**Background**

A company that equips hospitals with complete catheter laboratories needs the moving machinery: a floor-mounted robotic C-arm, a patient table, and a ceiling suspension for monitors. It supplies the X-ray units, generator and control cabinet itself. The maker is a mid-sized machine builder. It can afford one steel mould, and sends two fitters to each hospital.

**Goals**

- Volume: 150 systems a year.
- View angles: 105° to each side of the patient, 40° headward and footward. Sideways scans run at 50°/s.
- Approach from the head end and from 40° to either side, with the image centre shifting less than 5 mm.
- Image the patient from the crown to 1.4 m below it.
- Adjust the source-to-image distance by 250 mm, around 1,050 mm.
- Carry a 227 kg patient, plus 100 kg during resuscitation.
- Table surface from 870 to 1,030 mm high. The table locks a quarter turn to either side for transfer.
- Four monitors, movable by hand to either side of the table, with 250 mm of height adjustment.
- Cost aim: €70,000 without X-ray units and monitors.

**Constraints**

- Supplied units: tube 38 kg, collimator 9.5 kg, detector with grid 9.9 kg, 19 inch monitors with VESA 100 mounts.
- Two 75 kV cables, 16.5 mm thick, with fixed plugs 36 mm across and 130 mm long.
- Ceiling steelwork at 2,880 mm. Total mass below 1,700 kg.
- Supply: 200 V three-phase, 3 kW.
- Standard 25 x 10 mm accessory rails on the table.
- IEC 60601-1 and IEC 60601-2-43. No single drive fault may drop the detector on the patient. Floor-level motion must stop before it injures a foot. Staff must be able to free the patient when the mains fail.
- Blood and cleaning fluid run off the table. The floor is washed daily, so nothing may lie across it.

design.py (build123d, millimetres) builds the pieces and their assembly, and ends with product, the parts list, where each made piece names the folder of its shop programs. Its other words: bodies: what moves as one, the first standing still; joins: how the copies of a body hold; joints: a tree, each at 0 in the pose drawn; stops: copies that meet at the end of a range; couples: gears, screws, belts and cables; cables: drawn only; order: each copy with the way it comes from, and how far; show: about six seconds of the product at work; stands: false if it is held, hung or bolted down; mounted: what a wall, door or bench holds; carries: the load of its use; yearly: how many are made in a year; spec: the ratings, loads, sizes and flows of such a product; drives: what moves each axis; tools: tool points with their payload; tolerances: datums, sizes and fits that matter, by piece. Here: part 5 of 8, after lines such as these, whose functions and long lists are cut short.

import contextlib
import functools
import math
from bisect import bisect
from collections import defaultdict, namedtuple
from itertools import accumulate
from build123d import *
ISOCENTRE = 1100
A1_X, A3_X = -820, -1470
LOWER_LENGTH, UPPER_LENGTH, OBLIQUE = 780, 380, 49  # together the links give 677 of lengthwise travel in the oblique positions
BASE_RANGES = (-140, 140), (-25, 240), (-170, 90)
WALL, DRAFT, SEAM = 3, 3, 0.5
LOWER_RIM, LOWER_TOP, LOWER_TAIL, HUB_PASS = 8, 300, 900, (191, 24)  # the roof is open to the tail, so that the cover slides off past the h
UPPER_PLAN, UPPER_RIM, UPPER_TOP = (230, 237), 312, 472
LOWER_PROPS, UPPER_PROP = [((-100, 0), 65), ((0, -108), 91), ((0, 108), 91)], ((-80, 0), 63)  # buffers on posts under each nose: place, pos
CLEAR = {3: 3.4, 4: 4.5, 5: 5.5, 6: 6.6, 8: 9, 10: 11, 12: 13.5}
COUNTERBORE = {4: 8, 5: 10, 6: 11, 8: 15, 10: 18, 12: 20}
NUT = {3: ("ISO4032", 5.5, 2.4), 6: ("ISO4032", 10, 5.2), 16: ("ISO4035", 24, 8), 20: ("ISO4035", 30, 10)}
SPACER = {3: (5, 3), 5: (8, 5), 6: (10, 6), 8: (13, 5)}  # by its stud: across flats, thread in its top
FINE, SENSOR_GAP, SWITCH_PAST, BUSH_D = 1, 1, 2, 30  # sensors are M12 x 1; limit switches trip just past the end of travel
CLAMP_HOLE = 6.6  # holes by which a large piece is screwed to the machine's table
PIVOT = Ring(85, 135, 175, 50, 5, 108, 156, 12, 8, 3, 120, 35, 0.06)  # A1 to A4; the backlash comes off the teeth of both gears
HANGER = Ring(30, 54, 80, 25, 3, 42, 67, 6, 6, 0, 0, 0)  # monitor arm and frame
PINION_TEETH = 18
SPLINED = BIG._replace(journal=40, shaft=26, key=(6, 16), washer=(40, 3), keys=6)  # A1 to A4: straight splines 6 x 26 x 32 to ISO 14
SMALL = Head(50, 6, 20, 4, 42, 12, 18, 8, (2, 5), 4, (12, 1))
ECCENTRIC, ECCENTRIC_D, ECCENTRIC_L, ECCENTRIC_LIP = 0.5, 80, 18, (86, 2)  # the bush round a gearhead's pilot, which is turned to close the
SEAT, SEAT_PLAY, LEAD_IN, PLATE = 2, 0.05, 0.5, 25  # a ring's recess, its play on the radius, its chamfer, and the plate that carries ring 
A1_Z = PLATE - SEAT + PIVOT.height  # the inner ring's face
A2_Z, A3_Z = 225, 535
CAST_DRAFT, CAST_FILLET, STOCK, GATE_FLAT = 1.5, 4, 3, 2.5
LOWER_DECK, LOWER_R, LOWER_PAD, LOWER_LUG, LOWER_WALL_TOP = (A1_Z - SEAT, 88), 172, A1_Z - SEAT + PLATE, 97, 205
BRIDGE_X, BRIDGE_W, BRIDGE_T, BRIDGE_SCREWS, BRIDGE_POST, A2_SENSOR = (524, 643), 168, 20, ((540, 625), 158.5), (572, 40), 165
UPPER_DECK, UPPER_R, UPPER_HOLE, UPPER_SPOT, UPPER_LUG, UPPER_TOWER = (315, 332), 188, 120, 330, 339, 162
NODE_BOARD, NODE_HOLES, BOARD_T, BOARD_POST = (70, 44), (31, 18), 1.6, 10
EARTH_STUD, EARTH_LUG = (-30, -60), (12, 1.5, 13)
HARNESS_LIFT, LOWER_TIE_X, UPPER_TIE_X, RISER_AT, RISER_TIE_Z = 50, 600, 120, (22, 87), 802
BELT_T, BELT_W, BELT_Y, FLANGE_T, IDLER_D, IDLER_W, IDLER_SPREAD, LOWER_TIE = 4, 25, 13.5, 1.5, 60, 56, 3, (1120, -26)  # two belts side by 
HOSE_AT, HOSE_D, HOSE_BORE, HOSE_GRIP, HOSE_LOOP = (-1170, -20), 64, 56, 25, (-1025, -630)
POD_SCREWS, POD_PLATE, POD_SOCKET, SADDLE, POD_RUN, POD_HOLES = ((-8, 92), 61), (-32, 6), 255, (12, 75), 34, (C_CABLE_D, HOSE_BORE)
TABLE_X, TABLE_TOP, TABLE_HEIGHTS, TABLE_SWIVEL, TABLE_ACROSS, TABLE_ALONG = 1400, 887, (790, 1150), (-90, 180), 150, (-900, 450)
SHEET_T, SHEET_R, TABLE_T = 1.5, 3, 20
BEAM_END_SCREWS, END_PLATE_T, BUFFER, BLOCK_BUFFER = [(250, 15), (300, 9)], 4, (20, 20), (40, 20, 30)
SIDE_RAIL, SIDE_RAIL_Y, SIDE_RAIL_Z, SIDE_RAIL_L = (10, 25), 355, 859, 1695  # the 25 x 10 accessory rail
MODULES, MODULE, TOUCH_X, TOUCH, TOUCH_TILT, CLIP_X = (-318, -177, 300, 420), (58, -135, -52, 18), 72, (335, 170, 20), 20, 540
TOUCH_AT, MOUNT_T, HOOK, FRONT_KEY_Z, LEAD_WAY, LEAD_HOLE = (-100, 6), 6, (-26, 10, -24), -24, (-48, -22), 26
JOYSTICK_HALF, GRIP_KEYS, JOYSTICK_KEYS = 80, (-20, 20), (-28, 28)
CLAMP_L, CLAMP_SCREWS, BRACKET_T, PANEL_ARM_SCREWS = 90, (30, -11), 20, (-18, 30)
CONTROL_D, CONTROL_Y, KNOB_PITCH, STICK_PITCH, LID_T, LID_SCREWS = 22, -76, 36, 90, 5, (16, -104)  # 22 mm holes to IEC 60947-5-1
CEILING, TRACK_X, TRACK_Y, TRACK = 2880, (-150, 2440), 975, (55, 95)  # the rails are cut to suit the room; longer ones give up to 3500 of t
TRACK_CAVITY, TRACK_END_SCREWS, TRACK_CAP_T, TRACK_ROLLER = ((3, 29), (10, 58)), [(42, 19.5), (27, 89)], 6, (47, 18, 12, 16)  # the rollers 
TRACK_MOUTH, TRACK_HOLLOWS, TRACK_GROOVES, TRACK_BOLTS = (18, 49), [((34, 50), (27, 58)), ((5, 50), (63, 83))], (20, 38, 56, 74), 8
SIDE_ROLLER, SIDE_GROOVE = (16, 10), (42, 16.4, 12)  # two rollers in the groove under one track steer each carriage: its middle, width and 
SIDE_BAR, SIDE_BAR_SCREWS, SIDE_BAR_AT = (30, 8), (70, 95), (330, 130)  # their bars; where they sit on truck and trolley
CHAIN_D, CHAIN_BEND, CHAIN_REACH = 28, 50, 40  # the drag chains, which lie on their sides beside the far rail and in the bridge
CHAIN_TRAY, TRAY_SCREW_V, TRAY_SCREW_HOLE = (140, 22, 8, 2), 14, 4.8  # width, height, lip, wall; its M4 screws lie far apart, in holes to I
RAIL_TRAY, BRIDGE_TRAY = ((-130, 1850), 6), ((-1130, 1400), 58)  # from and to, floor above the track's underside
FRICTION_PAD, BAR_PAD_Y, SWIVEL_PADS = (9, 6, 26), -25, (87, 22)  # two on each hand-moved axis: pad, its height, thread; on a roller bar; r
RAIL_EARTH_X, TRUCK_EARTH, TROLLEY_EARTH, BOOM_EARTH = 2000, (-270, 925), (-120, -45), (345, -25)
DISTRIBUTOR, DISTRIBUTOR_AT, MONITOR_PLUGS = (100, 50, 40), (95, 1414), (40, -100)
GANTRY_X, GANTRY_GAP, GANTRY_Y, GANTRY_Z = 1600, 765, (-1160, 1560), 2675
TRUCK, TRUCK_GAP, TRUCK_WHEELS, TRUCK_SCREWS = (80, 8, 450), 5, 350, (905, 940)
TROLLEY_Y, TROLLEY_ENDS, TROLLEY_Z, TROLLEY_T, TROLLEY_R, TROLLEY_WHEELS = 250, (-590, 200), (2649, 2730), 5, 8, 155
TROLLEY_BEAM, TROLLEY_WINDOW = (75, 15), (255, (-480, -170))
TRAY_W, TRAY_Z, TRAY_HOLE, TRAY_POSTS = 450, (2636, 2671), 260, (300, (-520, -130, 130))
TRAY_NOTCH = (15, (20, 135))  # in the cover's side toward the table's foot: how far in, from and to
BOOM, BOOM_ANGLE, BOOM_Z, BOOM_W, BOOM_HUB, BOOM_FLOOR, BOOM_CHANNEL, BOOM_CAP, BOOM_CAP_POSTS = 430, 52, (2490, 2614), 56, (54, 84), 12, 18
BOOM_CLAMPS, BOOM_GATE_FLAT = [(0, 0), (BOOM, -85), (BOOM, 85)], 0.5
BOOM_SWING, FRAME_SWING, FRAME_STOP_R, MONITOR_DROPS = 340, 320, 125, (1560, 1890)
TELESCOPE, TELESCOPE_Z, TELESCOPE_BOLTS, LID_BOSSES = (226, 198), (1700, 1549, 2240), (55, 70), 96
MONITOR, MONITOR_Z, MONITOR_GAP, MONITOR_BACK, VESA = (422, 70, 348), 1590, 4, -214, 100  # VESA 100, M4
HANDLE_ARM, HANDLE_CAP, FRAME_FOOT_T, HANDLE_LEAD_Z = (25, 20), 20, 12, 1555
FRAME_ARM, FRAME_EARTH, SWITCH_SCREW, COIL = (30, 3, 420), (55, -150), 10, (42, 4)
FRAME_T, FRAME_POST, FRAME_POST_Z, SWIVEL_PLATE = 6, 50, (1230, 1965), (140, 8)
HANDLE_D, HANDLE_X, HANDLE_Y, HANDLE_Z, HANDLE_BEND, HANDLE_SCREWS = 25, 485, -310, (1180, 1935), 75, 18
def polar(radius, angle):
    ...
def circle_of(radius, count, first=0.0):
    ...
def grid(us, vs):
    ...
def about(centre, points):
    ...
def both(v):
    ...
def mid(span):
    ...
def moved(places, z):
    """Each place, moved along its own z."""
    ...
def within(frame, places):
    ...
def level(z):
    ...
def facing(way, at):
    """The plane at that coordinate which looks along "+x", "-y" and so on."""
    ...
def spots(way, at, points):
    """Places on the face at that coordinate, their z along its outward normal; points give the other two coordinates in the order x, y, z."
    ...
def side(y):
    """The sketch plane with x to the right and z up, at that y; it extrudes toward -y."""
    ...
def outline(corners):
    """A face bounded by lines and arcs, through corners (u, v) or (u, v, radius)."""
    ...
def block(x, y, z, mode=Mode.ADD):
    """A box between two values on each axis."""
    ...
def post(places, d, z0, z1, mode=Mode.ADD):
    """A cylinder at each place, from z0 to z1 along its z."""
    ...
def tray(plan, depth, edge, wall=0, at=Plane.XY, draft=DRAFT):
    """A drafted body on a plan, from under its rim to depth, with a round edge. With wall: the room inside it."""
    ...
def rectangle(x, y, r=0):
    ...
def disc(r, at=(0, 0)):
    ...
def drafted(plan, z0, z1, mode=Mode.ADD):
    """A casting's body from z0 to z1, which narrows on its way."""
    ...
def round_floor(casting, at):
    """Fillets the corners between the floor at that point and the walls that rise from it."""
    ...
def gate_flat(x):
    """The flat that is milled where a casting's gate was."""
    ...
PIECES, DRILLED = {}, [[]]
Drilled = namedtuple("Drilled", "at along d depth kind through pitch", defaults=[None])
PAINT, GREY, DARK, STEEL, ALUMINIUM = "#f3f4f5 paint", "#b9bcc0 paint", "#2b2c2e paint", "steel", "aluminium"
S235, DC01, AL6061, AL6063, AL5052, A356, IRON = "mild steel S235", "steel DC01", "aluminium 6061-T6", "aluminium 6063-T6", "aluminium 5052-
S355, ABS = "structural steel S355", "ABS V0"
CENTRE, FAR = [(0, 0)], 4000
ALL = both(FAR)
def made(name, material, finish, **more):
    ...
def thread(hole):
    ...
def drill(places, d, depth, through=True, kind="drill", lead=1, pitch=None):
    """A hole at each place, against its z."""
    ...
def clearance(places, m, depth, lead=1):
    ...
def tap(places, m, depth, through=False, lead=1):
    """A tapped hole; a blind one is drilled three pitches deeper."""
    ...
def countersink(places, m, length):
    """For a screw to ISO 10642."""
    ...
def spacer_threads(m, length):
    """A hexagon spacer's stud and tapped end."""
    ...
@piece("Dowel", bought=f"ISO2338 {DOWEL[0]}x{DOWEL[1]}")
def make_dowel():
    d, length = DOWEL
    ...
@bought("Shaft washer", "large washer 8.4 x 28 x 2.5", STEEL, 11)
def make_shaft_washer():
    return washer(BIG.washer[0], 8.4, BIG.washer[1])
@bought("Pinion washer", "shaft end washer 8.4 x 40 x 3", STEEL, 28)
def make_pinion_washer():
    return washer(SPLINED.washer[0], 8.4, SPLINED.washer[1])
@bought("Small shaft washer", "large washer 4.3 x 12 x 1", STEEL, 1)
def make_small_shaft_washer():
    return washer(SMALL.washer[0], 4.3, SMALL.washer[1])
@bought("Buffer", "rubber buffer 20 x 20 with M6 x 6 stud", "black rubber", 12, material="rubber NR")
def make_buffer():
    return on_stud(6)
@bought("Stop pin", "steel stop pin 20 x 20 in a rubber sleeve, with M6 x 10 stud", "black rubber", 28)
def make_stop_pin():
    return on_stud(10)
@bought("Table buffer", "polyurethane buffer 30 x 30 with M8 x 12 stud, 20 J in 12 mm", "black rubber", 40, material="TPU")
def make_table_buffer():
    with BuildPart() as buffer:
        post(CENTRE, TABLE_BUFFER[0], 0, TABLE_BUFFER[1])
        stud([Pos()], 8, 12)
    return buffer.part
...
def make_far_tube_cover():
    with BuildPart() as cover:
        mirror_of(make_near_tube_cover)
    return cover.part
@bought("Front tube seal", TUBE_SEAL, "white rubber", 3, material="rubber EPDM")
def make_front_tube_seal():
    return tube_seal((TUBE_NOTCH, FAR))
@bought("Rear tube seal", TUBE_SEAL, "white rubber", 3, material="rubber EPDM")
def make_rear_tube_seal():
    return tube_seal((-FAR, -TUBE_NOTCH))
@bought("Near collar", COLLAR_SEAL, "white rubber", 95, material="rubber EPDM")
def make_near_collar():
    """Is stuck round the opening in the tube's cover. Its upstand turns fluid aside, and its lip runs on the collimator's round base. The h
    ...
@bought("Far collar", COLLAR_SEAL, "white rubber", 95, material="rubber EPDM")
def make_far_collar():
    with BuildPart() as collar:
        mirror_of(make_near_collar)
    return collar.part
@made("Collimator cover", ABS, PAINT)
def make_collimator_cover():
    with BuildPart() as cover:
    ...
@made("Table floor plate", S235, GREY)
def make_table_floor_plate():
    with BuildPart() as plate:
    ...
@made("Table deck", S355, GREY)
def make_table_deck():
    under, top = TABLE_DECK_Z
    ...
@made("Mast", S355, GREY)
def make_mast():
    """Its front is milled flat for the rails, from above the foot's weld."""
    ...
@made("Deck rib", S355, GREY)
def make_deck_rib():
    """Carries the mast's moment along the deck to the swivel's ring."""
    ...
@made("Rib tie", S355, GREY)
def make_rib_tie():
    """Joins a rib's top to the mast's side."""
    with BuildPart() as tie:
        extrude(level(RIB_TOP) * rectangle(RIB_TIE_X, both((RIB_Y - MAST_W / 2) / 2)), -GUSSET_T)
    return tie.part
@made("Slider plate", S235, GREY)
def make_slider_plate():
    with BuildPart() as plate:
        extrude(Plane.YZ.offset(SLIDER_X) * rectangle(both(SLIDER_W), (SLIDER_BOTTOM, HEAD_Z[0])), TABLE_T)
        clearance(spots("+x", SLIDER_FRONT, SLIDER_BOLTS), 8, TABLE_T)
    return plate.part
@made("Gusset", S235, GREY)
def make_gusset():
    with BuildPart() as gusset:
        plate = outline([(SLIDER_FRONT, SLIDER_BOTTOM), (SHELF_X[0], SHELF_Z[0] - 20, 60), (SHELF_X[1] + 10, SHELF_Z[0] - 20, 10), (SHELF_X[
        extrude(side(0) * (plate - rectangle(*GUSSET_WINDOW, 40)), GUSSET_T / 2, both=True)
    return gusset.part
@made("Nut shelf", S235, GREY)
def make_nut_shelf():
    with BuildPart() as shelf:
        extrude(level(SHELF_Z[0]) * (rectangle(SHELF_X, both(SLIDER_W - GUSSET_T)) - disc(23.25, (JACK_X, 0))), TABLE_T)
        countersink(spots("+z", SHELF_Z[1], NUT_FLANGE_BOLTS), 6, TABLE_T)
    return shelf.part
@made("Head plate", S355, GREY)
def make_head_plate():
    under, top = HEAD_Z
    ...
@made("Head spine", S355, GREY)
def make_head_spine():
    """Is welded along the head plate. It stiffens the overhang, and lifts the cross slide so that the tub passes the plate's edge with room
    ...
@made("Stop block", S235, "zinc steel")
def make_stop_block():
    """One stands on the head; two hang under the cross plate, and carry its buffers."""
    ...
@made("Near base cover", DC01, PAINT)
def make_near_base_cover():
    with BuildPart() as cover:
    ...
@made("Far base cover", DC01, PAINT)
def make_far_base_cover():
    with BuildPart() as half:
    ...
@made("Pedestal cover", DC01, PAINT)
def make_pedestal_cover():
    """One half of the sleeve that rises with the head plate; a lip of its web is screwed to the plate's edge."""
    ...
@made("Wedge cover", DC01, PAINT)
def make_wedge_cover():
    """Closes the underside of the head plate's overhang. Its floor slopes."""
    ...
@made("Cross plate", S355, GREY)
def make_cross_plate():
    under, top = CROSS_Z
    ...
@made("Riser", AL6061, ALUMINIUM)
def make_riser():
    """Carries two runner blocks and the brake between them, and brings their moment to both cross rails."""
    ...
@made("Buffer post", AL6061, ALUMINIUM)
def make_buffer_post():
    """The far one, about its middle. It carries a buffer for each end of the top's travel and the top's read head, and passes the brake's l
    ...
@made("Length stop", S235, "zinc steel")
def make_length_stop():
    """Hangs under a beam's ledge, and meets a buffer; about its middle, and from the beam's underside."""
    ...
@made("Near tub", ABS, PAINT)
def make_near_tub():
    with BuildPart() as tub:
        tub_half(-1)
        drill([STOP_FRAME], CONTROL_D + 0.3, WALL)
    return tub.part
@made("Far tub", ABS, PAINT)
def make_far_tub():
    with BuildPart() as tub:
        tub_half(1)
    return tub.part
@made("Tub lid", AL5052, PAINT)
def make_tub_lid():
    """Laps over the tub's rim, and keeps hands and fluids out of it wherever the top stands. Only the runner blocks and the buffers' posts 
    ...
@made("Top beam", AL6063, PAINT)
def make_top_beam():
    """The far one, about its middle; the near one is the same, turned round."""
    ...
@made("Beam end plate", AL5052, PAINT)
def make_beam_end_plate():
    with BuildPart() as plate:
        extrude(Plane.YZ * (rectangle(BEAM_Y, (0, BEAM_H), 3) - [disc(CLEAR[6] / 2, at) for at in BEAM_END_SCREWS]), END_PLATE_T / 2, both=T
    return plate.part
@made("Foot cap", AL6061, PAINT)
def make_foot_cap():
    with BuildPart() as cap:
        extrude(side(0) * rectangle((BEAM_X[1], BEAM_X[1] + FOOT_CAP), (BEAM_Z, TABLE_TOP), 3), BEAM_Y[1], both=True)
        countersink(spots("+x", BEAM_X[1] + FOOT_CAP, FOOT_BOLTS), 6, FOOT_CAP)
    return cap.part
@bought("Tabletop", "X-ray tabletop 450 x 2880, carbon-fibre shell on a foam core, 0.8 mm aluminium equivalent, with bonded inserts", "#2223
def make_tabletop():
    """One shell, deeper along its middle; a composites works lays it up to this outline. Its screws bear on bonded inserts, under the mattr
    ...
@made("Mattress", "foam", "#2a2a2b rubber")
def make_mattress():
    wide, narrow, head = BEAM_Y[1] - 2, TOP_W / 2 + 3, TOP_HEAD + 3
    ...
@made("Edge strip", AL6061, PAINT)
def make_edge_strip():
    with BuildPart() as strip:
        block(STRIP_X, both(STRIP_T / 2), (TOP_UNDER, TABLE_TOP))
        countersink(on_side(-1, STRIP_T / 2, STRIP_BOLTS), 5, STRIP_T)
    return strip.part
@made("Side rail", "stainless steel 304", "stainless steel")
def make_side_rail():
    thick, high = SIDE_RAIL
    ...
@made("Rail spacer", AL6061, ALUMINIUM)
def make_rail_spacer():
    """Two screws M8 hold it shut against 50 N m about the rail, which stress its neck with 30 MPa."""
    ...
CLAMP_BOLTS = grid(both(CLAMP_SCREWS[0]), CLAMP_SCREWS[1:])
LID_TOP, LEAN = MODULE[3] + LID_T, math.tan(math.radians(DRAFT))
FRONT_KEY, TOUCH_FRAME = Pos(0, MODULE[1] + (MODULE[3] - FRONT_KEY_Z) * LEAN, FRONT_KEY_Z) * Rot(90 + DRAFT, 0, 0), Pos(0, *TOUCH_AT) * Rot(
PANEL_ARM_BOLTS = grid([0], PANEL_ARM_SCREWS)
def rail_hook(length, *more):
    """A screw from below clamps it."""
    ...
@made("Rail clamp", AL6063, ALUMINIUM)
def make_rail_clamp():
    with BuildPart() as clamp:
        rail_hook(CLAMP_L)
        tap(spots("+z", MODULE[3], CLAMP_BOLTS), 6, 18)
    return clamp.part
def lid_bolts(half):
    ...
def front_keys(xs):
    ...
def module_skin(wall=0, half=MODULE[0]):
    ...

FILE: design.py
def module_housing(half, keys):
    _, _, under, top = MODULE
    wall = half - (top - LEAD_WAY[1] - LEAD_HOLE / 2) * LEAN
    with BuildPart() as housing:
        shell(functools.partial(module_skin, half=half), z=(-FAR, top - SEAM))
        clearance(spots("-z", under, lid_bolts(half)), 3, WALL)
        drill(spots("+x", wall, [LEAD_WAY]) + spots("-x", -wall, [LEAD_WAY]), LEAD_HOLE, 4 * WALL)
        for at in front_keys(keys):
            drill([at], CONTROL_D + 0.3, WALL)
    return housing.part


@made("Module housing", ABS, PAINT)
def make_module_housing():
    return module_housing(MODULE[0], ())


@made("Key module housing", ABS, PAINT)
def make_key_module_housing():
    return module_housing(MODULE[0], GRIP_KEYS)


@made("Joystick housing", ABS, PAINT)
def make_joystick_housing():
    return module_housing(JOYSTICK_HALF, JOYSTICK_KEYS)


Module = namedtuple("Module", "half lid controls places housing keys key_places")
GRIP_MODULE = Module(MODULE[0], "Grip lid", ["Table grip"], [(0, CONTROL_Y)], "Key module housing", ["Push key"] * 2, GRIP_KEYS)
JOYSTICK_MODULE = Module(JOYSTICK_HALF, "Joystick lid", ["Stand joystick", "Small joystick"], grid(both(STICK_PITCH / 2), [CONTROL_Y]), "Joystick housing", ["Push key", "Stop button"], JOYSTICK_KEYS)
KNOB_MODULE = Module(MODULE[0], "Knob lid", ["Leaf knob"] * 3, [(-KNOB_PITCH, CONTROL_Y), (0, CONTROL_Y - KNOB_PITCH), (KNOB_PITCH, CONTROL_Y)], "Module housing", [], ())
MODULE_KINDS = (GRIP_MODULE, JOYSTICK_MODULE, KNOB_MODULE, KNOB_MODULE)


def module_lid(module):
    """Lies on the clamp, and carries controls and housing."""
    _, front, _, top = MODULE
    with BuildPart() as lid:
        extrude(level(top) * rectangle(both(module.half), (front, HOOK[1]), 12), LID_T)
        post(module.places, CONTROL_D + 0.3, top, LID_TOP, Mode.SUBTRACT)
        countersink(spots("+z", LID_TOP, CLAMP_BOLTS), 6, LID_T)
        tap(spots("+z", LID_TOP, lid_bolts(module.half)), 3, LID_T, True)
    return lid.part


@made("Grip lid", AL5052, PAINT)
def make_grip_lid():
    return module_lid(GRIP_MODULE)

@made("Joystick lid", AL5052, PAINT)
def make_joystick_lid():
    return module_lid(JOYSTICK_MODULE)


@made("Knob lid", AL5052, PAINT)
def make_knob_lid():
    return module_lid(KNOB_MODULE)


@made("Panel arm", AL6061, ALUMINIUM)
def make_panel_arm():
    nose, heel = ((TOUCH_FRAME * Pos(0, v, -MOUNT_T)).position for v in (-30, 50))
    with BuildPart() as arm:
        rail_hook(BRACKET_T, outline([(nose.Y, nose.Z), (nose.Y, HOOK[2], 5), (-SIDE_RAIL[0], HOOK[2]), (-SIDE_RAIL[0], MODULE[3]), (heel.Y, heel.Z)]))
        tap(within(TOUCH_FRAME, spots("+z", -MOUNT_T, PANEL_ARM_BOLTS)), 5, 12)
    return arm.part


@made("Panel plate", AL5052, ALUMINIUM)
def make_panel_plate():
    with BuildPart() as plate:
        extrude(rectangle(both(48), both(48), 8), -MOUNT_T)
        clearance(spots("+z", 0, TOUCH_BOLTS), 4, MOUNT_T)
        countersink(spots("+z", 0, PANEL_ARM_BOLTS), 5, MOUNT_T)
    return plate.part


@made("Lead clip", AL6061, PAINT)
def make_lead_clip():
    """An eye that gathers the modules' leads."""
    (y, z), r = LEAD_WAY, LEAD_HOLE / 2 + 6
    with BuildPart() as clip:
        rail_hook(BRACKET_T, disc(r, LEAD_WAY), rectangle((y, -SIDE_RAIL[0]), (HOOK[2], z + r - 2)))
    return clip.part


# ======== The ceiling suspension

TRACK_L, GANTRY_L = TRACK_X[1] - TRACK_X[0], GANTRY_Y[1] - GANTRY_Y[0]
ROLLER_V = TRACK_CAVITY[1][0] + TRACK_ROLLER[0] / 2  # a roller's axis above its track's underside
TRUCK_Y, TRUCK_Z, TROLLEY_X = TRACK_Y - TRUCK_GAP, GANTRY_Z + TRACK[1], GANTRY_GAP / 2 - TRUCK_GAP
TRUCK_BOLTS = grid(both((GANTRY_GAP + TRACK[0]) / 2), TRUCK_SCREWS)
TRUCK_AXLES, TROLLEY_AXLES = grid(both(TRUCK_WHEELS), [CEILING - TRACK[1] + ROLLER_V]), grid(both(TROLLEY_WHEELS), [GANTRY_Z + ROLLER_V])
TRAY_SPACERS = grid(both(TRAY_POSTS[0]), TRAY_POSTS[1])
BOOM_STOP_R = BUFFER[0] / 2 / math.sin(math.radians(360 - BOOM_SWING) / 4)
FRAME_LEAD = math.degrees(2 * math.asin(BUFFER[0] / 2 / FRAME_STOP_R))
BOOM_STOP, FRAME_STOPS = polar(BOOM_STOP_R, BOOM_ANGLE + 180), [polar(FRAME_STOP_R, -90 - BOOM_ANGLE + a) for a in both(FRAME_SWING / 2 + FRAME_LEAD)]


def track_section():
    """From its inner face and its underside: a lipped channel for the rollers, two hollows, grooves in the outer face, and one below for the side rollers."""
    (wide, high), (middle, gap, deep) = TRACK, SIDE_GROOVE
    grooves = [rectangle((wide - 2, wide + 1), (v - 3, v + 3)) for v in TRACK_GROOVES] + [rectangle((middle - gap / 2, middle + gap / 2), (-1, deep))]
    return (rectangle((0, wide), (0, high), 2) - rectangle(*TRACK_CAVITY) - rectangle((-1, 5), TRACK_MOUTH) - [rectangle(*h, 2) for h in TRACK_HOLLOWS] - grooves).face()


def track(length):
    """Along x about its middle; its inner face lies at y = 0."""
    extrude(Plane.YZ * track_section(), length / 2, both=True)
    tap(spots("+x", length / 2, TRACK_END_SCREWS) + spots("-x", -length / 2, TRACK_END_SCREWS), 6, 16)


TRACK_TOP_WALL = TRACK[1] - TRACK_HOLLOWS[1][1][1]
CHAIN_TRAY_T, BRIDGE_TRAY_V = CHAIN_TRAY[3], BRIDGE_TRAY[1] + TRAY_SCREW_V  # its screws, above the track's underside
CHAIN_LANE = CHAIN_TRAY[0] - CHAIN_D / 2 - 7  # a chain's moving run, from its track


def tray_screws(tray):
    (first, last), *_ = tray
    return [first + (last - first) * (k + 0.5) / 4 for k in range(4)]


@made("Ceiling rail", AL6063, ALUMINIUM)
def make_ceiling_rail():
    with BuildPart() as rail:
        track(TRACK_L)
        fixings = grid([TRACK_L * ((k + 0.5) / TRACK_BOLTS - 0.5) for k in range(TRACK_BOLTS)], SIDE_GROOVE[:1])  # M8 cap screws go up through the rail into the ceiling's steelwork
        drill(spots("-z", SIDE_GROOVE[2], fixings), COUNTERBORE[8], TRACK_HOLLOWS[1][1][0] - SIDE_GROOVE[2])
        clearance(spots("+z", TRACK[1], fixings), 8, TRACK_TOP_WALL)
        tap(spots("+y", TRACK[0] - 2, [(x - mid(TRACK_X), TRACK_GROOVES[0]) for x in tray_screws(RAIL_TRAY)]), 4, 12)
        tap(spots("+y", TRACK[0] - 2, [(RAIL_EARTH_X - mid(TRACK_X), TRACK_GROOVES[0])]), 5, 12)
    return rail.part


@made("Bridge beam", AL6063, ALUMINIUM)
def make_bridge_beam():
    """Drilled for the trucks on either hand."""
    with BuildPart() as beam:
        track(GANTRY_L)
        tap(spots("+z", TRACK[1], grid(from_middle([y - way * mid(GANTRY_Y) for y in TRUCK_SCREWS for way in (-1, 1)]), [TRACK[0] / 2])), 8, TRACK_TOP_WALL, True)
        tap(spots("-y", 0, [(y - mid(GANTRY_Y), BRIDGE_TRAY_V) for y in tray_screws(BRIDGE_TRAY)]), 4, TRACK_HOLLOWS[1][0][0], True)
    return beam.part


def tray_section(floor):
    """A channel with a low outer lip: y from its track, and z from the track's underside."""
    wide, high, lip, t = CHAIN_TRAY
    return outline([(0, floor), (wide, floor), (wide, floor + lip), (wide - t, floor + lip), (wide - t, floor + t), (t, floor + t), (t, floor + high), (0, floor + high)])


def chain_tray(tray):
    """Along x, for a drag chain. It is screwed on at y = 0."""
    (first, last), floor = tray
    with BuildPart() as channel_bar:
        extrude(Plane.YZ.offset(first) * tray_section(floor), last - first)
        drill(spots("-y", 0, grid(tray_screws(tray), [floor + TRAY_SCREW_V])), TRAY_SCREW_HOLE, CHAIN_TRAY_T)
    return channel_bar.part


@made("Rail tray", AL6063, ALUMINIUM)
def make_rail_tray():
    return chain_tray(RAIL_TRAY)


@made("Bridge tray", AL6063, ALUMINIUM)
def make_bridge_tray():
    """About the middle of its length."""
    (first, last), floor = BRIDGE_TRAY
    return chain_tray((both((last - first) / 2), floor))


SIDE_BAR_BOLTS = grid([0], [-v for v in SIDE_BAR_SCREWS])
TOW_Y = TRACK[0] + CHAIN_LANE + CHAIN_REACH - SIDE_GROOVE[0]


def side_bar(reach=0):
    """Is screwed under a truck or the trolley, and carries a side roller and a friction pad. With reach, it goes on so far along y, to the post that tows a drag chain."""
    wide, t = SIDE_BAR
    with BuildPart() as bar:
        extrude(rectangle(both(wide / 2), (-SIDE_BAR_SCREWS[1] - 11, reach + 11), 4), -t)
        tap(spots("+z", 0, SIDE_BAR_BOLTS + CENTRE), 6, t, True)
        tap(spots("+z", 0, [(0, BAR_PAD_Y)]), 12, t, True)
        if reach:
            tap(spots("+z", 0, [(0, reach)]), 8, t, True)
    return bar.part


@made("Roller bar", S235, PAINT)
def make_roller_bar():
    return side_bar()


@made("Towing bar", S235, PAINT)
def make_towing_bar():
    return side_bar(TOW_Y)


TRUCK_BARS = [Pos(x, TRACK_Y + SIDE_GROOVE[0], TRUCK_Z) for x in both(SIDE_BAR_AT[0])]
TROLLEY_BARS = [Pos(-GANTRY_GAP / 2 - SIDE_GROOVE[0], y, TROLLEY_Z[0]) * Rot(0, 0, 90) for y in both(SIDE_BAR_AT[1])]
TROLLEY_TOW = (CHAIN_LANE + CHAIN_REACH - GANTRY_GAP / 2, -95)


def bar_screws(bars, t):
    return [bolt for at in bars for bolt in within(at, spots("+z", t, SIDE_BAR_BOLTS))]


TRACK_BUFFER = [(mid(TRACK_CAVITY[0]), ROLLER_V)]


@made("Track cap", S355, PAINT)
def make_track_cap():
    """Closes a track, and carries the buffer that stops its rollers."""
    with BuildPart() as cap:
        extrude(Plane.YZ * (rectangle((0, TRACK[0]), (0, TRACK[1]), 2) - [disc(CLEAR[6] / 2, at) for at in TRACK_END_SCREWS]), TRACK_CAP_T / 2, both=True)
        tap(spots("+x", TRACK_CAP_T / 2, TRACK_BUFFER), 6, TRACK_CAP_T, True)
    return cap.part


@made("Truck", S235, PAINT)
def make_truck():
    """The far one; x from the bridge's middle. The near one is the same, without bars: it floats in its rail."""
    leg, t, half = TRUCK
    with BuildPart() as truck:
        block(both(half), (TRUCK_Y - leg, TRUCK_Y), (TRUCK_Z, TRUCK_Z + t))
        block(both(half), (TRUCK_Y - t, TRUCK_Y), (TRUCK_Z, TRUCK_Z + leg))
        drill(spots("+y", TRUCK_Y, TRUCK_AXLES), TRACK_ROLLER[3], t, kind="ream")
        clearance(spots("+z", TRUCK_Z + t, TRUCK_BOLTS), 8, t)
        clearance(bar_screws(TRUCK_BARS, t), 6, t)
        tap(spots("+z", TRUCK_Z + t, [TRUCK_EARTH]), 5, t, True)
    return truck.part


@made("Trolley", S355, PAINT)
def make_trolley():
    """A pan with four flanges; x and y from the boom's axis."""
    (under, top), (near, far), bend = TROLLEY_Z, TROLLEY_ENDS, TROLLEY_R + TROLLEY_T
    flanges = lambda a, b: outline([(a, top), (a, under, bend), (b, under, bend), (b, top), (b - TROLLEY_T, top), (b - TROLLEY_T, under + TROLLEY_T, TROLLEY_R), (a + TROLLEY_T, under + TROLLEY_T, TROLLEY_R), (a + TROLLEY_T, top)])
    with BuildPart() as pan:
        extrude(side(near + bend + 5) * flanges(-TROLLEY_X, TROLLEY_X), far - near - 2 * bend - 10, (0, 1, 0))
        extrude(Plane.YZ * flanges(near, far), TROLLEY_X - bend - 5, both=True)
        post(CENTRE, 2 * HANGER.bore, under, under + TROLLEY_T, Mode.SUBTRACT)
        extrude(level(under) * rectangle(both(TROLLEY_WINDOW[0]), TROLLEY_WINDOW[1], 30), TROLLEY_T, mode=Mode.SUBTRACT)
        drill(spots("+x", TROLLEY_X, TROLLEY_AXLES) + spots("-x", -TROLLEY_X, TROLLEY_AXLES), TRACK_ROLLER[3], TROLLEY_T, kind="ream")
        clearance(spots("-z", under, bolts(HANGER, HANGER.inner_bolts)), HANGER.bolt, TROLLEY_T)
        tap(spots("-z", under, TRAY_SPACERS + [TROLLEY_TOW]), 5, TROLLEY_T, True)
        clearance(bar_screws(TROLLEY_BARS, TROLLEY_T), 6, TROLLEY_T)
        clearance(spots("-z", under, [BOOM_STOP]), 6, TROLLEY_T)
    return pan.part


TROLLEY_BEAM_TOP = TROLLEY_Z[0] + TROLLEY_T + TROLLEY_BEAM[1]


@made("Trolley beam", S355, PAINT)
def make_trolley_beam():
    """Lies across the pan, and brings the boom's moment to the rollers."""
    half, t = TROLLEY_BEAM
    with BuildPart() as beam:
        extrude(level(TROLLEY_BEAM_TOP) * (rectangle(both(TROLLEY_X - TROLLEY_T - TROLLEY_R - 1), both(half), 5) - disc(HANGER.bore)), -t)
        clearance(spots("+z", TROLLEY_BEAM_TOP, bolts(HANGER, HANGER.inner_bolts)), HANGER.bolt, t)
        tap(spots("+z", TROLLEY_BEAM_TOP, [TROLLEY_EARTH]), 5, 10)
    return beam.part


@functools.cache
def trolley_skin(wall=0):
    near, far = TROLLEY_ENDS
    return tray(rectangle(both(TRAY_W), (-far - 10, 10 - near), 25), TRAY_Z[1] - TRAY_Z[0], 10, wall, facing("-z", TRAY_Z[1]))


def tray_posts(way):
    return [at for at in TRAY_SPACERS if at[1] * way > 0]


def trolley_cover(way):
    shell(trolley_skin, y=(way * SEAM, way * FAR), z=(0, TRAY_Z[1]))
    post(CENTRE, TRAY_HOLE, *TRAY_Z, Mode.SUBTRACT)
    clearance(spots("-z", TRAY_Z[0], tray_posts(way)), 5, WALL)


@made("Near trolley cover", ABS, PAINT)
def make_near_trolley_cover():
    with BuildPart() as cover:
        trolley_cover(-1)
    return cover.part


def tray_notch():
    deep, y = TRAY_NOTCH
    return rectangle((TRAY_W - deep, TRAY_W + 30), y, 12)


@made("Far trolley cover", ABS, PAINT)
def make_far_trolley_cover():
    with BuildPart() as cover:
        trolley_cover(1)
        extrude(level(TRAY_Z[0]) * tray_notch(), TRAY_Z[1] - TRAY_Z[0], mode=Mode.SUBTRACT)
    return cover.part


BOOM_END, BOOM_BOX, BOOM_LID_TOP = (BOOM, 0), TELESCOPE[0] / 2 + 4, TROLLEY_Z[0] - HANGER.height
BOOM_LID_BOLTS, BOOM_CAP_BOLTS = board_holes((LID_BOSSES, LID_BOSSES), BOOM_END), circle_of(BOOM_CAP_POSTS, 2, 90)


def swivel_pads(angle):
    return [polar(SWIVEL_PADS[0], angle + a) for a in both(SWIVEL_PADS[1])]


def boom_plan(inset=0):
    box = BOOM_BOX - inset
    return [disc(BOOM_HUB[1] - inset), rectangle((0, BOOM), both(BOOM_W - inset)), rectangle((BOOM - box, BOOM + box), both(box), 28 - inset)]


@functools.cache
def boom_casting():
    """A trough between a hub and a box, open at the top."""
    under, top = BOOM_Z[0], BOOM_Z[1] + STOCK
    with BuildPart() as casting:
        for plan in boom_plan():
            drafted(plan, under, top)
        for plan in (disc(BOOM_HUB[0]), rectangle((0, BOOM), both(BOOM_CHANNEL)), rectangle((BOOM_HUB[1] + 10, BOOM), both(BOOM_W - 12), 12), boom_plan(14)[2]):
            drafted(plan, top, under + BOOM_FLOOR, Mode.SUBTRACT)
        for boss in BOOM_LID_BOLTS:
            drafted(disc(17, boss), under + BOOM_FLOOR, top)
        round_floor(casting, (0, 0, under + BOOM_FLOOR))
    return casting.part


@made("Boom", A356, PAINT)
def make_boom():
    under, top = BOOM_Z
    with BuildPart() as boom:
        add(boom_casting())
        block(ALL, ALL, (top, FAR), Mode.SUBTRACT)
        gate_flat(BOOM + BOOM_BOX - BOOM_GATE_FLAT)
        drill(spots("-z", under, BOOM_CLAMPS), CLAMP_HOLE, BOOM_FLOOR, kind="clamp")
        tap(spots("+z", top, bolts(HANGER, HANGER.outer_bolts) + BOOM_LID_BOLTS), 6, 18)
        tap(spots("-z", under, BOOM_CAP_BOLTS + [BOOM_EARTH]), 5, BOOM_FLOOR, True)
        clearance(spots("-z", under, about(BOOM_END, TELESCOPE_TOP_BOLTS)), 8, BOOM_FLOOR)
        drill(spots("-z", under, [BOOM_END]), 50, BOOM_FLOOR)
    return boom.part


@made("Boom lid", AL6061, PAINT)
def make_boom_lid():
    top, (hub, *rest) = BOOM_Z[1], boom_plan(3)
    with BuildPart() as lid:
        extrude(level(top) * (hub + rest - disc(HANGER.bore)).face(), BOOM_LID_TOP - top)
        clearance(spots("+z", BOOM_LID_TOP, bolts(HANGER, HANGER.outer_bolts)), 6, BOOM_LID_TOP - top)
        countersink(spots("+z", BOOM_LID_TOP, BOOM_LID_BOLTS), 6, BOOM_LID_TOP - top)
        tap(spots("+z", BOOM_LID_TOP, [(BOOM_STOP_R, 0)]), 6, BOOM_LID_TOP - top, True)
        tap(spots("+z", BOOM_LID_TOP, swivel_pads(0)), 12, BOOM_LID_TOP - top, True)
    return lid.part


@functools.cache
def boom_cap_skin(wall=0):
    return tray(disc(BOOM_HUB[1]), BOOM_CAP, 14, wall, facing("-z", BOOM_Z[0]))


@made("Boom cap", ABS, PAINT)
def make_boom_cap():
    with BuildPart() as cap:
        shell(boom_cap_skin, z=(0, BOOM_Z[0] - SEAM))
        clearance(spots("-z", BOOM_Z[0] - BOOM_CAP, BOOM_CAP_BOLTS), 5, WALL)
    return cap.part


SWIVEL_Z = TELESCOPE_Z[1] - SWIVEL_PLATE[1]
FOOT_Z = SWIVEL_Z - HANGER.height
PLATE_BACK = MONITOR_BACK + FRAME_T
MONITOR_AT = grid(both((MONITOR[0] + MONITOR_GAP) / 2), [MONITOR_Z + v for v in both((MONITOR[2] + MONITOR_GAP) / 2)])
MONITOR_BOLTS = [bolt for at in MONITOR_AT for bolt in about(at, VESA_BOLTS)]
HANDLE_ARMS = [Pos(x, 0, MONITOR_Z) for x in both(HANDLE_X)] + [Pos(0, 0, HANDLE_Z[0]) * Rot(0, 90, 0)]
ARM_SPOTS = grid(both(HANDLE_SCREWS), [0])


@made("Swivel plate", S235, PAINT)
def make_swivel_plate():
    r, t = SWIVEL_PLATE
    with BuildPart() as plate:
        extrude(level(SWIVEL_Z) * (disc(r) - disc(HANGER.bore)), t)
        countersink(spots("-z", SWIVEL_Z, TELESCOPE_FOOT_BOLTS), 6, t)
        clearance(spots("-z", SWIVEL_Z, bolts(HANGER, HANGER.inner_bolts)), HANGER.bolt, t)
        tap(spots("-z", SWIVEL_Z, FRAME_STOPS), 6, t, True)
    return plate.part


@made("Frame foot", S235, PAINT)
def make_frame_foot():
    """Reaches from the swivel to the monitors' plate, round the post."""
    half, reach = FRAME_POST / 2, PLATE_BACK + FRAME_POST
    with BuildPart() as foot:
        tongue = outline([(-HANGER.outer, 0), (-HANGER.outer, PLATE_BACK), (-half, PLATE_BACK), (-half, reach), (half, reach), (half, PLATE_BACK), (HANGER.outer, PLATE_BACK), (HANGER.outer, 0)])
        extrude(level(FOOT_Z) * (tongue + disc(HANGER.outer) - disc(HANGER.bore)).face(), -FRAME_FOOT_T)
        clearance(spots("+z", FOOT_Z, bolts(HANGER, HANGER.outer_bolts)), HANGER.bolt, FRAME_FOOT_T)
        tap(spots("+z", FOOT_Z, [(0, -FRAME_STOP_R)]), 6, FRAME_FOOT_T, True)
        tap(spots("+z", FOOT_Z, [FRAME_EARTH]), 5, FRAME_FOOT_T, True)
        tap(spots("+z", FOOT_Z, swivel_pads(-90)), 12, FRAME_FOOT_T, True)
    return foot.part


@made("Frame post", S235, PAINT)
def make_frame_post():
    half = FRAME_POST / 2
    with BuildPart() as tube:
        extrude(Pos(0, PLATE_BACK + half, FRAME_POST_Z[0]) * (rectangle(both(half), both(half), 6) - rectangle(both(half - 3), both(half - 3), 3)), FRAME_POST_Z[1] - FRAME_POST_Z[0])
    return tube.part


@made("Frame arm", S235, PAINT)
def make_frame_arm():
    """Backs the bar that carries a side of the handle."""
    size, wall, reach = FRAME_ARM
    with BuildPart() as tube:
        extrude(Plane.YZ * (rectangle(both(size / 2), both(size / 2), 2 * wall) - rectangle(both(size / 2 - wall), both(size / 2 - wall), wall)), (reach - FRAME_POST / 2) / 2, both=True)
    return tube.part


POST_TOP = [(0, PLATE_BACK + FRAME_POST / 2)]


@made("Post cap", S235, PAINT)
def make_post_cap():
    with BuildPart() as cap:
        extrude(Pos(*POST_TOP[0], FRAME_POST_Z[1]) * rectangle(both(FRAME_POST / 2), both(FRAME_POST / 2), 6), FRAME_FOOT_T)
        tap(spots("+z", FRAME_POST_Z[1] + FRAME_FOOT_T, POST_TOP), 8, FRAME_FOOT_T, True)
    return cap.part


@made("Monitor plate", S235, PAINT)
def make_monitor_plate():
    """A spine with a bar for each row of monitors, and three tongues for the handle."""
    reach, pad = MONITOR_AT[-1][0] + VESA / 2 + 12, VESA / 2 + 12
    bars = [rectangle(both(reach), (z - pad, z + pad), 8) for _, z in MONITOR_AT[:2]] + [rectangle(both(HANDLE_X + HANDLE_ARM[0]), (MONITOR_Z - 25, MONITOR_Z + 25), 4)]
    with BuildPart() as plate:
        extrude(side(PLATE_BACK) * (rectangle(both(HANGER.outer), (MONITOR_AT[0][1], MONITOR_AT[1][1])) + rectangle(both(30), (HANDLE_Z[0] - HANDLE_ARM[0], MONITOR_Z), 4) + bars).face(), FRAME_T)
        post(spots("+y", PLATE_BACK, MONITOR_BOLTS), CLEAR[4], -FRAME_T, 0, Mode.SUBTRACT)
        post([at for arm in HANDLE_ARMS for at in within(arm, spots("+y", PLATE_BACK, ARM_SPOTS))], CLEAR[5], -FRAME_T, 0, Mode.SUBTRACT)
        tap(spots("+y", PLATE_BACK, about(DISTRIBUTOR_AT, DISTRIBUTOR_BOLTS)), 4, FRAME_T, True)
    return plate.part


@made("Handle", "stainless steel 304", "stainless steel")
def make_handle():
    (bottom, top), r = HANDLE_Z, HANDLE_D / 2
    with BuildPart() as handle:
        with BuildLine(side(HANDLE_Y)) as path:
            FilletPolyline((-HANDLE_X, top), (-HANDLE_X, bottom), (HANDLE_X, bottom), (HANDLE_X, top), radius=HANDLE_BEND)
        sweep(Pos(-HANDLE_X, HANDLE_Y, top) * (disc(r) - disc(r - 2)), path.line)
        drill(spots("+y", HANDLE_Y + r, [(HANDLE_X, HANDLE_LEAD_Z)]), 6, 3)
        clearance(spots("+y", HANDLE_Y + r, [(HANDLE_X, top - SWITCH_SCREW)]), 3, 3)
    return handle.part


def handle_jaw(y):
    """One side of a split clamp, from the handle's axis to y."""
    half, t = HANDLE_ARM
    gap = math.copysign(SEAM, y - HANDLE_Y)
    extrude((rectangle(both(half), sorted((HANDLE_Y + gap, y)), 2) - disc(HANDLE_D / 2, (0, HANDLE_Y))).face(), t / 2, both=True)


@made("Handle arm", AL6061, DARK)
def make_handle_arm():
    with BuildPart() as arm:
        handle_jaw(MONITOR_BACK)
        tap(spots("+y", MONITOR_BACK, ARM_SPOTS) + spots("-y", HANDLE_Y + SEAM, ARM_SPOTS), 5, 14)
    return arm.part


@made("Handle cap", AL6061, ALUMINIUM)
def make_handle_cap():
    with BuildPart() as cap:
        handle_jaw(HANDLE_Y - HANDLE_CAP)
        clearance(spots("-y", HANDLE_Y - HANDLE_CAP, ARM_SPOTS), 5, HANDLE_CAP)
    return cap.part


# ======== Where each copy goes, with which body it moves, and in which order it is fitted

PLACES, BODIES, JOINS, STEPS, JOINTS, COUPLES, DRIVES, STOPS = defaultdict(list), defaultdict(list, floor=[]), [], [[]], [], [], [], []
UP, DOWN, RIGHT, LEFT, AWAY, TOWARD = (Vector(v) for v in ((0, 0, 1), (0, 0, -1), (1, 0, 0), (-1, 0, 0), (0, 1, 0), (0, -1, 0)))
CAP, BUTTON, COVER, SUNK, GRUB = ("Cap screw", "ISO4762"), ("Button screw", "ISO7380"), ("Cover screw", "ISO7380"), ("Countersunk screw", "ISO10642"), ("Set screw", "ISO4026")
OVER = Rot(180, 0, 0)


def numbers(v, digits=3):
    return [round(u, digits) + 0.0 for u in v]


def normal(at):
    return Plane(at).z_dir


def copy(body, name, at):
    PLACES[name].append(at)
    BODIES[body].append(f"{name}-{len(PLACES[name])}")
    return BODIES[body][-1]


def step(copies, way, travel, before=None):
    """With before: it first comes from there, across its way."""
    STEPS[-1].append({"put": copies, **({"path": [numbers(Vector(way) * travel), numbers(before)]} if before else {"from": numbers(way, 5), "travel": travel})})
    return copies


def put(body, name, at, way, travel=100):
    return step([copy(body, name, at)], way, travel)[0]


def put_each(body, name, places, travel, sign=1, before=None):
    """Each comes along its own z."""
    ways = defaultdict(list)
    for at in places:
        ways[tuple(numbers(normal(at) * sign, 5))].append(copy(body, name, at))
    return [c for way, copies in ways.items() for c in step(copies, way, travel, before)]


def lay(body, name, at):
    """A belt is laid round its pulleys or along its groove."""
    STEPS[-1].append({"put": [copy(body, name, at)], "in_place": "wound"})
    return BODIES[body][-1]


@contextlib.contextmanager
def aside(name, way, travel):
    STEPS.append([])
    yield
    steps = STEPS.pop()
    STEPS[-1].append({"group": name, "steps": steps})
    step(["@" + name], way, travel)


def join(kind, first, *others):
    JOINS.extend([first, other, kind] for other in others)

def screws(body, kind, m, length, places, travel=None, before=None):
    PIECES[name := f"{kind[0]} M{m}x{length}"] = {"bought": f"{kind[1]} M{m}x{length}", "finish": PAINT if kind is COVER else "zinc steel"}
    return put_each(body, name, places, travel or length + 5, before=before)


def nuts(body, m, places, plate):
    """On the far side of a plate."""
    PIECES[name := f"Nut M{m}"] = {"bought": f"{NUT[m][0]} M{m}"}
    put_each(body, name, [at * OVER for at in moved(places, -plate)], m + 5)


def spacers(body, m, length, places, travel=None, before=None):
    """Gives the places on their tops."""
    (stud_length, depth), top = spacer_threads(m, length), SPACER[m][1]
    threads = [thread(Drilled(Vector(0, 0, z), DOWN, d, run, kind, False)) for z, d, run, kind in ((0, m, stud_length, "stud"), (length, top, depth, "tap"))]
    PIECES[name := f"Spacer M{m}x{length}"] = {"bought": f"hexagon spacer {length} long, male M{m} and female M{top}", "finish": "zinc steel", "grams": round(0.0175 * m * m * length, 1), "threads": threads}
    put_each(body, name, places, travel or stud_length + 5, before=before)
    return moved(places, length)


def cover(body, name, at, way, travel, tops):
    fitted = put(body, name, at, way, travel)
    screws(body, COVER, 5, 8, moved(tops, WALL))
    return fitted


def prop(body, frame, z, spot, length):
    put_each(body, "Buffer", spacers(body, 6, length, within(frame, spots("+z", z, [spot]))), 15)


def sensor(body, name, at, face, sign=1, before=None):
    """Is screwed in to its gap, and locked by a nut that lies so far from its face."""
    put_each(body, name, [at], 50, sign, before)
    put_each(body, "Sensor nut", [at * Pos(0, 0, face)], 45, sign, before)


def socket_panel(body, at):
    put(body, "Socket panel", at, normal(at), 20)
    screws(body, BUTTON, 3, 6, heads := within(at, spots("+z", 2, SOCKET_SCREWS)))
    nuts(body, 3, heads, 2 + SHEET_T)


def board(body, name, at, holes):
    tops = spacers(body, 3, BOARD_POST, within(at, spots("+z", 0, board_holes(holes))))
    put(body, name, at * Pos(0, 0, BOARD_POST), normal(at), 30)
    screws(body, BUTTON, 3, 6, moved(tops, BOARD_T))


def joint(name, kind, on, moves, at, axis, span=None, **more):
    JOINTS.append({"name": name, "type": kind, "on": on, "moves": moves, "at": numbers(at), "axis": numbers(axis, 5), **({"range": numbers(span)} if span else {}), **more})


def drive(name, by, rating):
    rated, peak, speed, brake = rating
    DRIVES.append({"joint": name, "by": by, "rated": rated, "peak": peak, "speed": speed, "brake": brake})


def stop(name, at, *between):
    STOPS.append({"joint": name, "at": round(at, 3), "between": list(between)})


class Pivot:
    """A slewing ring between two links, each given as (body, frame). The half named first is screwed on through its own counterbores."""

    def __init__(self, ring, names, inner, outer, face, first):
        self.ring, self.names, self.first, self.bodies = ring, names, first, (inner[0], outer[0])
        self.places = [frame * face * Rot(0, 0, 180 / ring.count * (half == first)) for half, (_, frame) in (("inner", inner), ("outer", outer))]
        self.copies = [copy(*c) for c in zip(self.bodies, names, self.places)]

    def fit(self, length):
        ring, inner = self.ring, self.first == "inner"
        step(self.copies, normal(self.places[0]) * (1 if inner else -1), ring.height + 30)
        heads = spots("+z", grip(ring), bolts(ring, ring.inner_bolts, False)) if inner else spots("-z", ring.height - grip(ring), bolts(ring, ring.outer_bolts, False))
        screws(self.bodies[not inner], CAP, ring.bolt, length, within(self.places[not inner], heads), length + ring.height)

    def joint(self, name, on, axis, span, **more):
        joint(name, "hinge", on, self.bodies[self.bodies[0] == on], self.places[0].position, axis, span, **more)

    def driven(self, name, on, axis, span, motor, at, rating, bush=None):
        """The joint, and its gearmotor on the inner ring's link, with the pinion in mesh. Bush: the place of its eccentric bush's seat."""
        ring, body, rotor = self.ring, self.bodies[0], name + " pinion"
        head, pinion_name, washer_name = (SPLINED, "Pinion", "Pinion washer") if ring is PIVOT else (SMALL, "Small pinion", "Small shaft washer")
        seen = (self.places[1].inverse() * at).position
        bearing = math.degrees(math.atan2(seen.Y, seen.X))
        shaft = self.places[1] * Pos(seen) * Rot(0, 0, bearing + 180 + (180 + bearing * ring.teeth) / PINION_TEETH)
        if bush:
            put(body, "Eccentric bush", Plane(at.position, bush.position - at.position, normal(at)).location, -normal(at), ECCENTRIC_L + 5)
        with aside(name + " drive", -normal(at), head.shoulder + ring.face + 20):
            unit = step([copy(body, motor, at), copy(rotor, motor + " shaft", shaft)], UP, 10)
            wheel = put(rotor, pinion_name, shaft * Pos(0, 0, head.shoulder), normal(at), ring.face + 5)
            shaft_end(rotor, washer_name, head, shaft * Pos(0, 0, head.shoulder + ring.face))
        screws(body, CAP, head.bolt, 30 if ring is PIVOT else 20, within(at, spots("-z", -head.thick, flange_bolts(head))))
        self.joint(name, on, axis, span)  # the ring has no end stops; the control keeps its range by the encoders
        joint(rotor, "hinge", body, rotor, at.position, axis)
        COUPLES.append({"follows": rotor, "drive": name, "ratio": round(ring.teeth / PINION_TEETH * (-1 if body == on else 1), 6), "between": [wheel, self.copies[1]]})
        drive(name, unit, rating)


def shaft_end(body, name, head, at):
    put(body, name, at, normal(at), 10)
    screws(body, BUTTON, head.screw, 2 * head.screw, moved([at], head.washer[1]))


def guide(rail, block_name, bodies, at, size, ends, blocks, length, shifts, more=()):
    """A profile rail with its runner blocks, which are pushed aside for the screws under them. Gives the blocks."""
    runners, holes = [*((block_name, x) for x in blocks), *more], rail_holes(size, ends)
    unit = [copy(bodies[0], rail, at)] + [copy(bodies[1], name, at * Pos(x, 0, 0)) for name, x in runners]
    step(unit, normal(at), size.height + 10)
    for shift in (0, *shifts):
        free = [hole for hole in holes if all(abs(x + shift - hole) > size.block_l / 2 + size.bolt for _, x in runners)]
        holes = [hole for hole in holes if hole not in free]
        screws(bodies[0], CAP, size.bolt, length, within(at, spots("+z", rail_grip(size), grid(free, [0]))))
        if shift:
            STEPS[-1][-1]["aside"] = {runner: numbers(Plane(at).x_dir * shift) for runner in unit[1:]}
    return unit[1:]


def earth(body, at, before=None):
    put_each(body, "Earth lug", [at], 30, before=before)
    screws(body, CAP, 5, 10, moved([at], EARTH_LUG[1]), 30, before)


def headings(heading):
    """The headings of the two links and the column which keep the isocentre in its place."""
    x, y = polar(A3_X, heading)
    reach, aim = math.hypot(x - A1_X, y), math.degrees(math.atan2(-y, A1_X - x)) + 180
    lower = aim + math.degrees(math.acos((LOWER_LENGTH**2 + reach**2 - UPPER_LENGTH**2) / (2 * LOWER_LENGTH * reach)))
    elbow = about((A1_X, 0), [polar(LOWER_LENGTH, lower)])[0]
    return lower, math.degrees(math.atan2(y - elbow[1], x - elbow[0])) % 360, heading


def base_moves(heading):
    """A1 to A3 for a heading of the C about the isocentre; detector and collimator turn back, so that the image stays upright."""
    lower, upper, column = (b - a for a, b in zip(headings(0), headings(heading)))
    return {"A1": round(lower, 1), "A2": round(upper - lower, 1), "A3": round(column - upper, 1), "detector turn": -heading, "collimator turn": -heading}


LOWER_HEADING, UPPER_HEADING, _ = headings(0)
BASE = Pos(A1_X, 0, 0)
LOWER = BASE * Rot(0, 0, LOWER_HEADING)
UPPER = LOWER * Pos(*ELBOW) * Rot(0, 0, UPPER_HEADING - LOWER_HEADING)
COLUMN, ISO, TABLE = Pos(A3_X, 0, 0), Pos(0, 0, ISOCENTRE), Pos(TABLE_X, 0, 0)
POD, BELT_FRAMES = ISO * POD_FRAME, [ISO * Pos(0, y, 0) for y in both(BELT_Y)]
HOLDER_ELBOW, POD_ELBOW = ISO * Plane((HOSE_AT[0], CHEEK_OUT, HOSE_AT[1]), LEFT, AWAY).location, POD * Pos(POD_SOCKET, 0, 0) * Rot(0, 180, 0)
PIVOT_NAMES, TURN_NAMES, HANGER_NAMES = ("Pivot inner ring", "Pivot gear ring"), ("Turn inner ring", "Turn gear ring"), ("Hanger inner ring", "Hanger outer ring")
# Rated and peak output, speed and brake, from the motor's torque, its ratios and 0.85 for their losses
PIVOT_RATING = (575, 1700, 33, True)  # 1.27 Nm at 3000 rpm, 80 x 120 / 18
A1_RATING = (*PIVOT_RATING[:2], 9, True)  # the safely limited speed, enough for the base's 100 mm/s; from it the brake stops the tail within its bumper's overtravel
ROLL_RATING = (1080, 3200, 67, True)  # 4.77 Nm at 3000 rpm, 40 x 120 / 18
SLIDE_RATING = (1100, 3300, 32, True)  # 2.39 Nm at 3000 rpm, 20 x 28
LIFT_RATING = (680, 2000, 100, True)  # 0.64 Nm, lead 5, held to 1200 rpm: it stops in 7 of the collision cover's 15
TURN_RATING = (15, 22, 30, False)  # 0.16 Nm at 560 rpm, 25 x 80 / 18
JACK_RATING = (7900, 12000, 13.2, False)  # 2.7 Nm at 1450 rpm, 11:1 at 0.7, lead 6 at 0.37; its screw locks itself
TELESCOPE_RATING = (1500, 1500, 20, False)  # its screw locks itself
LOCK_RATING = (25, 25, 100, False)  # the solenoid only draws the bolt; its own spring returns it


def fit_base():
    put("floor", "Floor plate", BASE, UP)
    put("floor", "Floor connector", at := BASE * Pos(0, 0, PLATE - SEAT), UP, 40)
    screws("floor", CAP, 5, 12, within(at, spots("+z", 4, CONNECTOR_SCREWS)))
    a1 = Pivot(PIVOT, PIVOT_NAMES, ("lower link", LOWER), ("floor", BASE), Pos(0, 0, A1_Z) * OVER, "outer")
    a2 = Pivot(PIVOT, PIVOT_NAMES, ("lower link", LOWER * Pos(*ELBOW)), ("upper link", UPPER), Pos(0, 0, A2_Z), "inner")
    a1.fit(50)
    put("lower link", "Lower link", LOWER, UP)
    screws("lower link", CAP, PIVOT.bolt, 45, within(LOWER, spots("+z", LOWER_PAD, bolts(PIVOT, PIVOT.inner_bolts))))
    a1.driven("A1", "floor", UP, BASE_RANGES[0], "Link gearmotor", LOWER * Pos(*A1_PINION, LOWER_PAD) * OVER, A1_RATING, LOWER * Pos(*bush_centre(A1_PINION, A1_LEVER), LOWER_PAD))
    sensor("lower link", "Read head", LOWER * Pos(*A1_SENSOR, z := A1_Z - PIVOT.step + SENSOR_GAP), LOWER_DECK[1] - z)
    put("lower link", "Harness guide", LOWER * Pos(LOWER_TIE_X, 0, LOWER_DECK[1]), UP, 130)
    with aside("motor bridge", UP, 150):
        put("lower link", "Motor bridge", LOWER, UP)
        a2.driven("A2", "lower link", UP, BASE_RANGES[1], "Link gearmotor", LOWER * Pos(*A2_PINION, BRIDGE_Z) * Rot(0, 0, 180), PIVOT_RATING, LOWER * Pos(*bush_centre(A2_PINION, A2_LEVER), BRIDGE_Z))
        sensor("lower link", "Read head", LOWER * Pos(*A2_READ_HEAD[0], z := A2_Z + PIVOT.step - SENSOR_GAP) * OVER, z - BRIDGE_Z)
    screws("lower link", CAP, 8, 35, within(LOWER, spots("+z", BRIDGE_Z + BRIDGE_T, BRIDGE_BOLTS)))
    a2.fit(50)
    put("lower link", "Link lid", LOWER, UP, 30)
    screws("lower link", SUNK, 8, 25, within(LOWER, spots("+z", LINK_LID_TOP, LINK_LID_BOLTS)))
    tops = spacers("lower link", 8, LOWER_TOP - WALL - LOWER_LUG, within(LOWER, spots("+z", LOWER_LUG, LOWER_LUGS)))
    tops += spacers("lower link", 8, LOWER_TOP - WALL - BRIDGE_Z - BRIDGE_T, within(LOWER, spots("+z", BRIDGE_Z + BRIDGE_T, [BRIDGE_POST])))
    for spot, length in LOWER_PROPS:
        prop("lower link", LOWER, LOWER_PAD, spot, length)
    with aside("lower cover", UP, 320):
        join("glue", nose := put("lower link", "Lower cover", LOWER, UP), put("lower link", "Cover pad", LOWER, DOWN, 300))
    screws("lower link", COVER, 5, 8, moved(tops[:2] + tops[4:], WALL))
    join("glue", nose, *(put("lower link", name, LOWER, Plane(LOWER).y_dir * way, 30) for way, name in ((1, "Near side bumper"), (-1, "Far side bumper"))))
    tail = cover("lower link", "Tail cover", LOWER, UP, 320, tops[2:4])
    join("glue", put("lower link", "Bumper", LOWER, UP, 320), tail)

    put("upper link", "Upper link", UPPER, UP)
    screws("upper link", CAP, PIVOT.bolt, 75, within(UPPER, spots("+z", UPPER_SPOT, bolts(PIVOT, PIVOT.outer_bolts))))
    put("upper link", "Harness guide", UPPER * Pos(UPPER_TIE_X, 0, UPPER_DECK[1]), UP, 130)
    prop("upper link", UPPER, UPPER_DECK[1], *UPPER_PROP)
    for name, lugs in (("Upper cover", UPPER_LUGS[2:]), ("Upper tail cover", UPPER_LUGS[:2])):
        cover("upper link", name, UPPER, UP, 200, spacers("upper link", 8, UPPER_TOP - WALL - UPPER_LUG, within(UPPER, spots("+z", UPPER_LUG, lugs))))
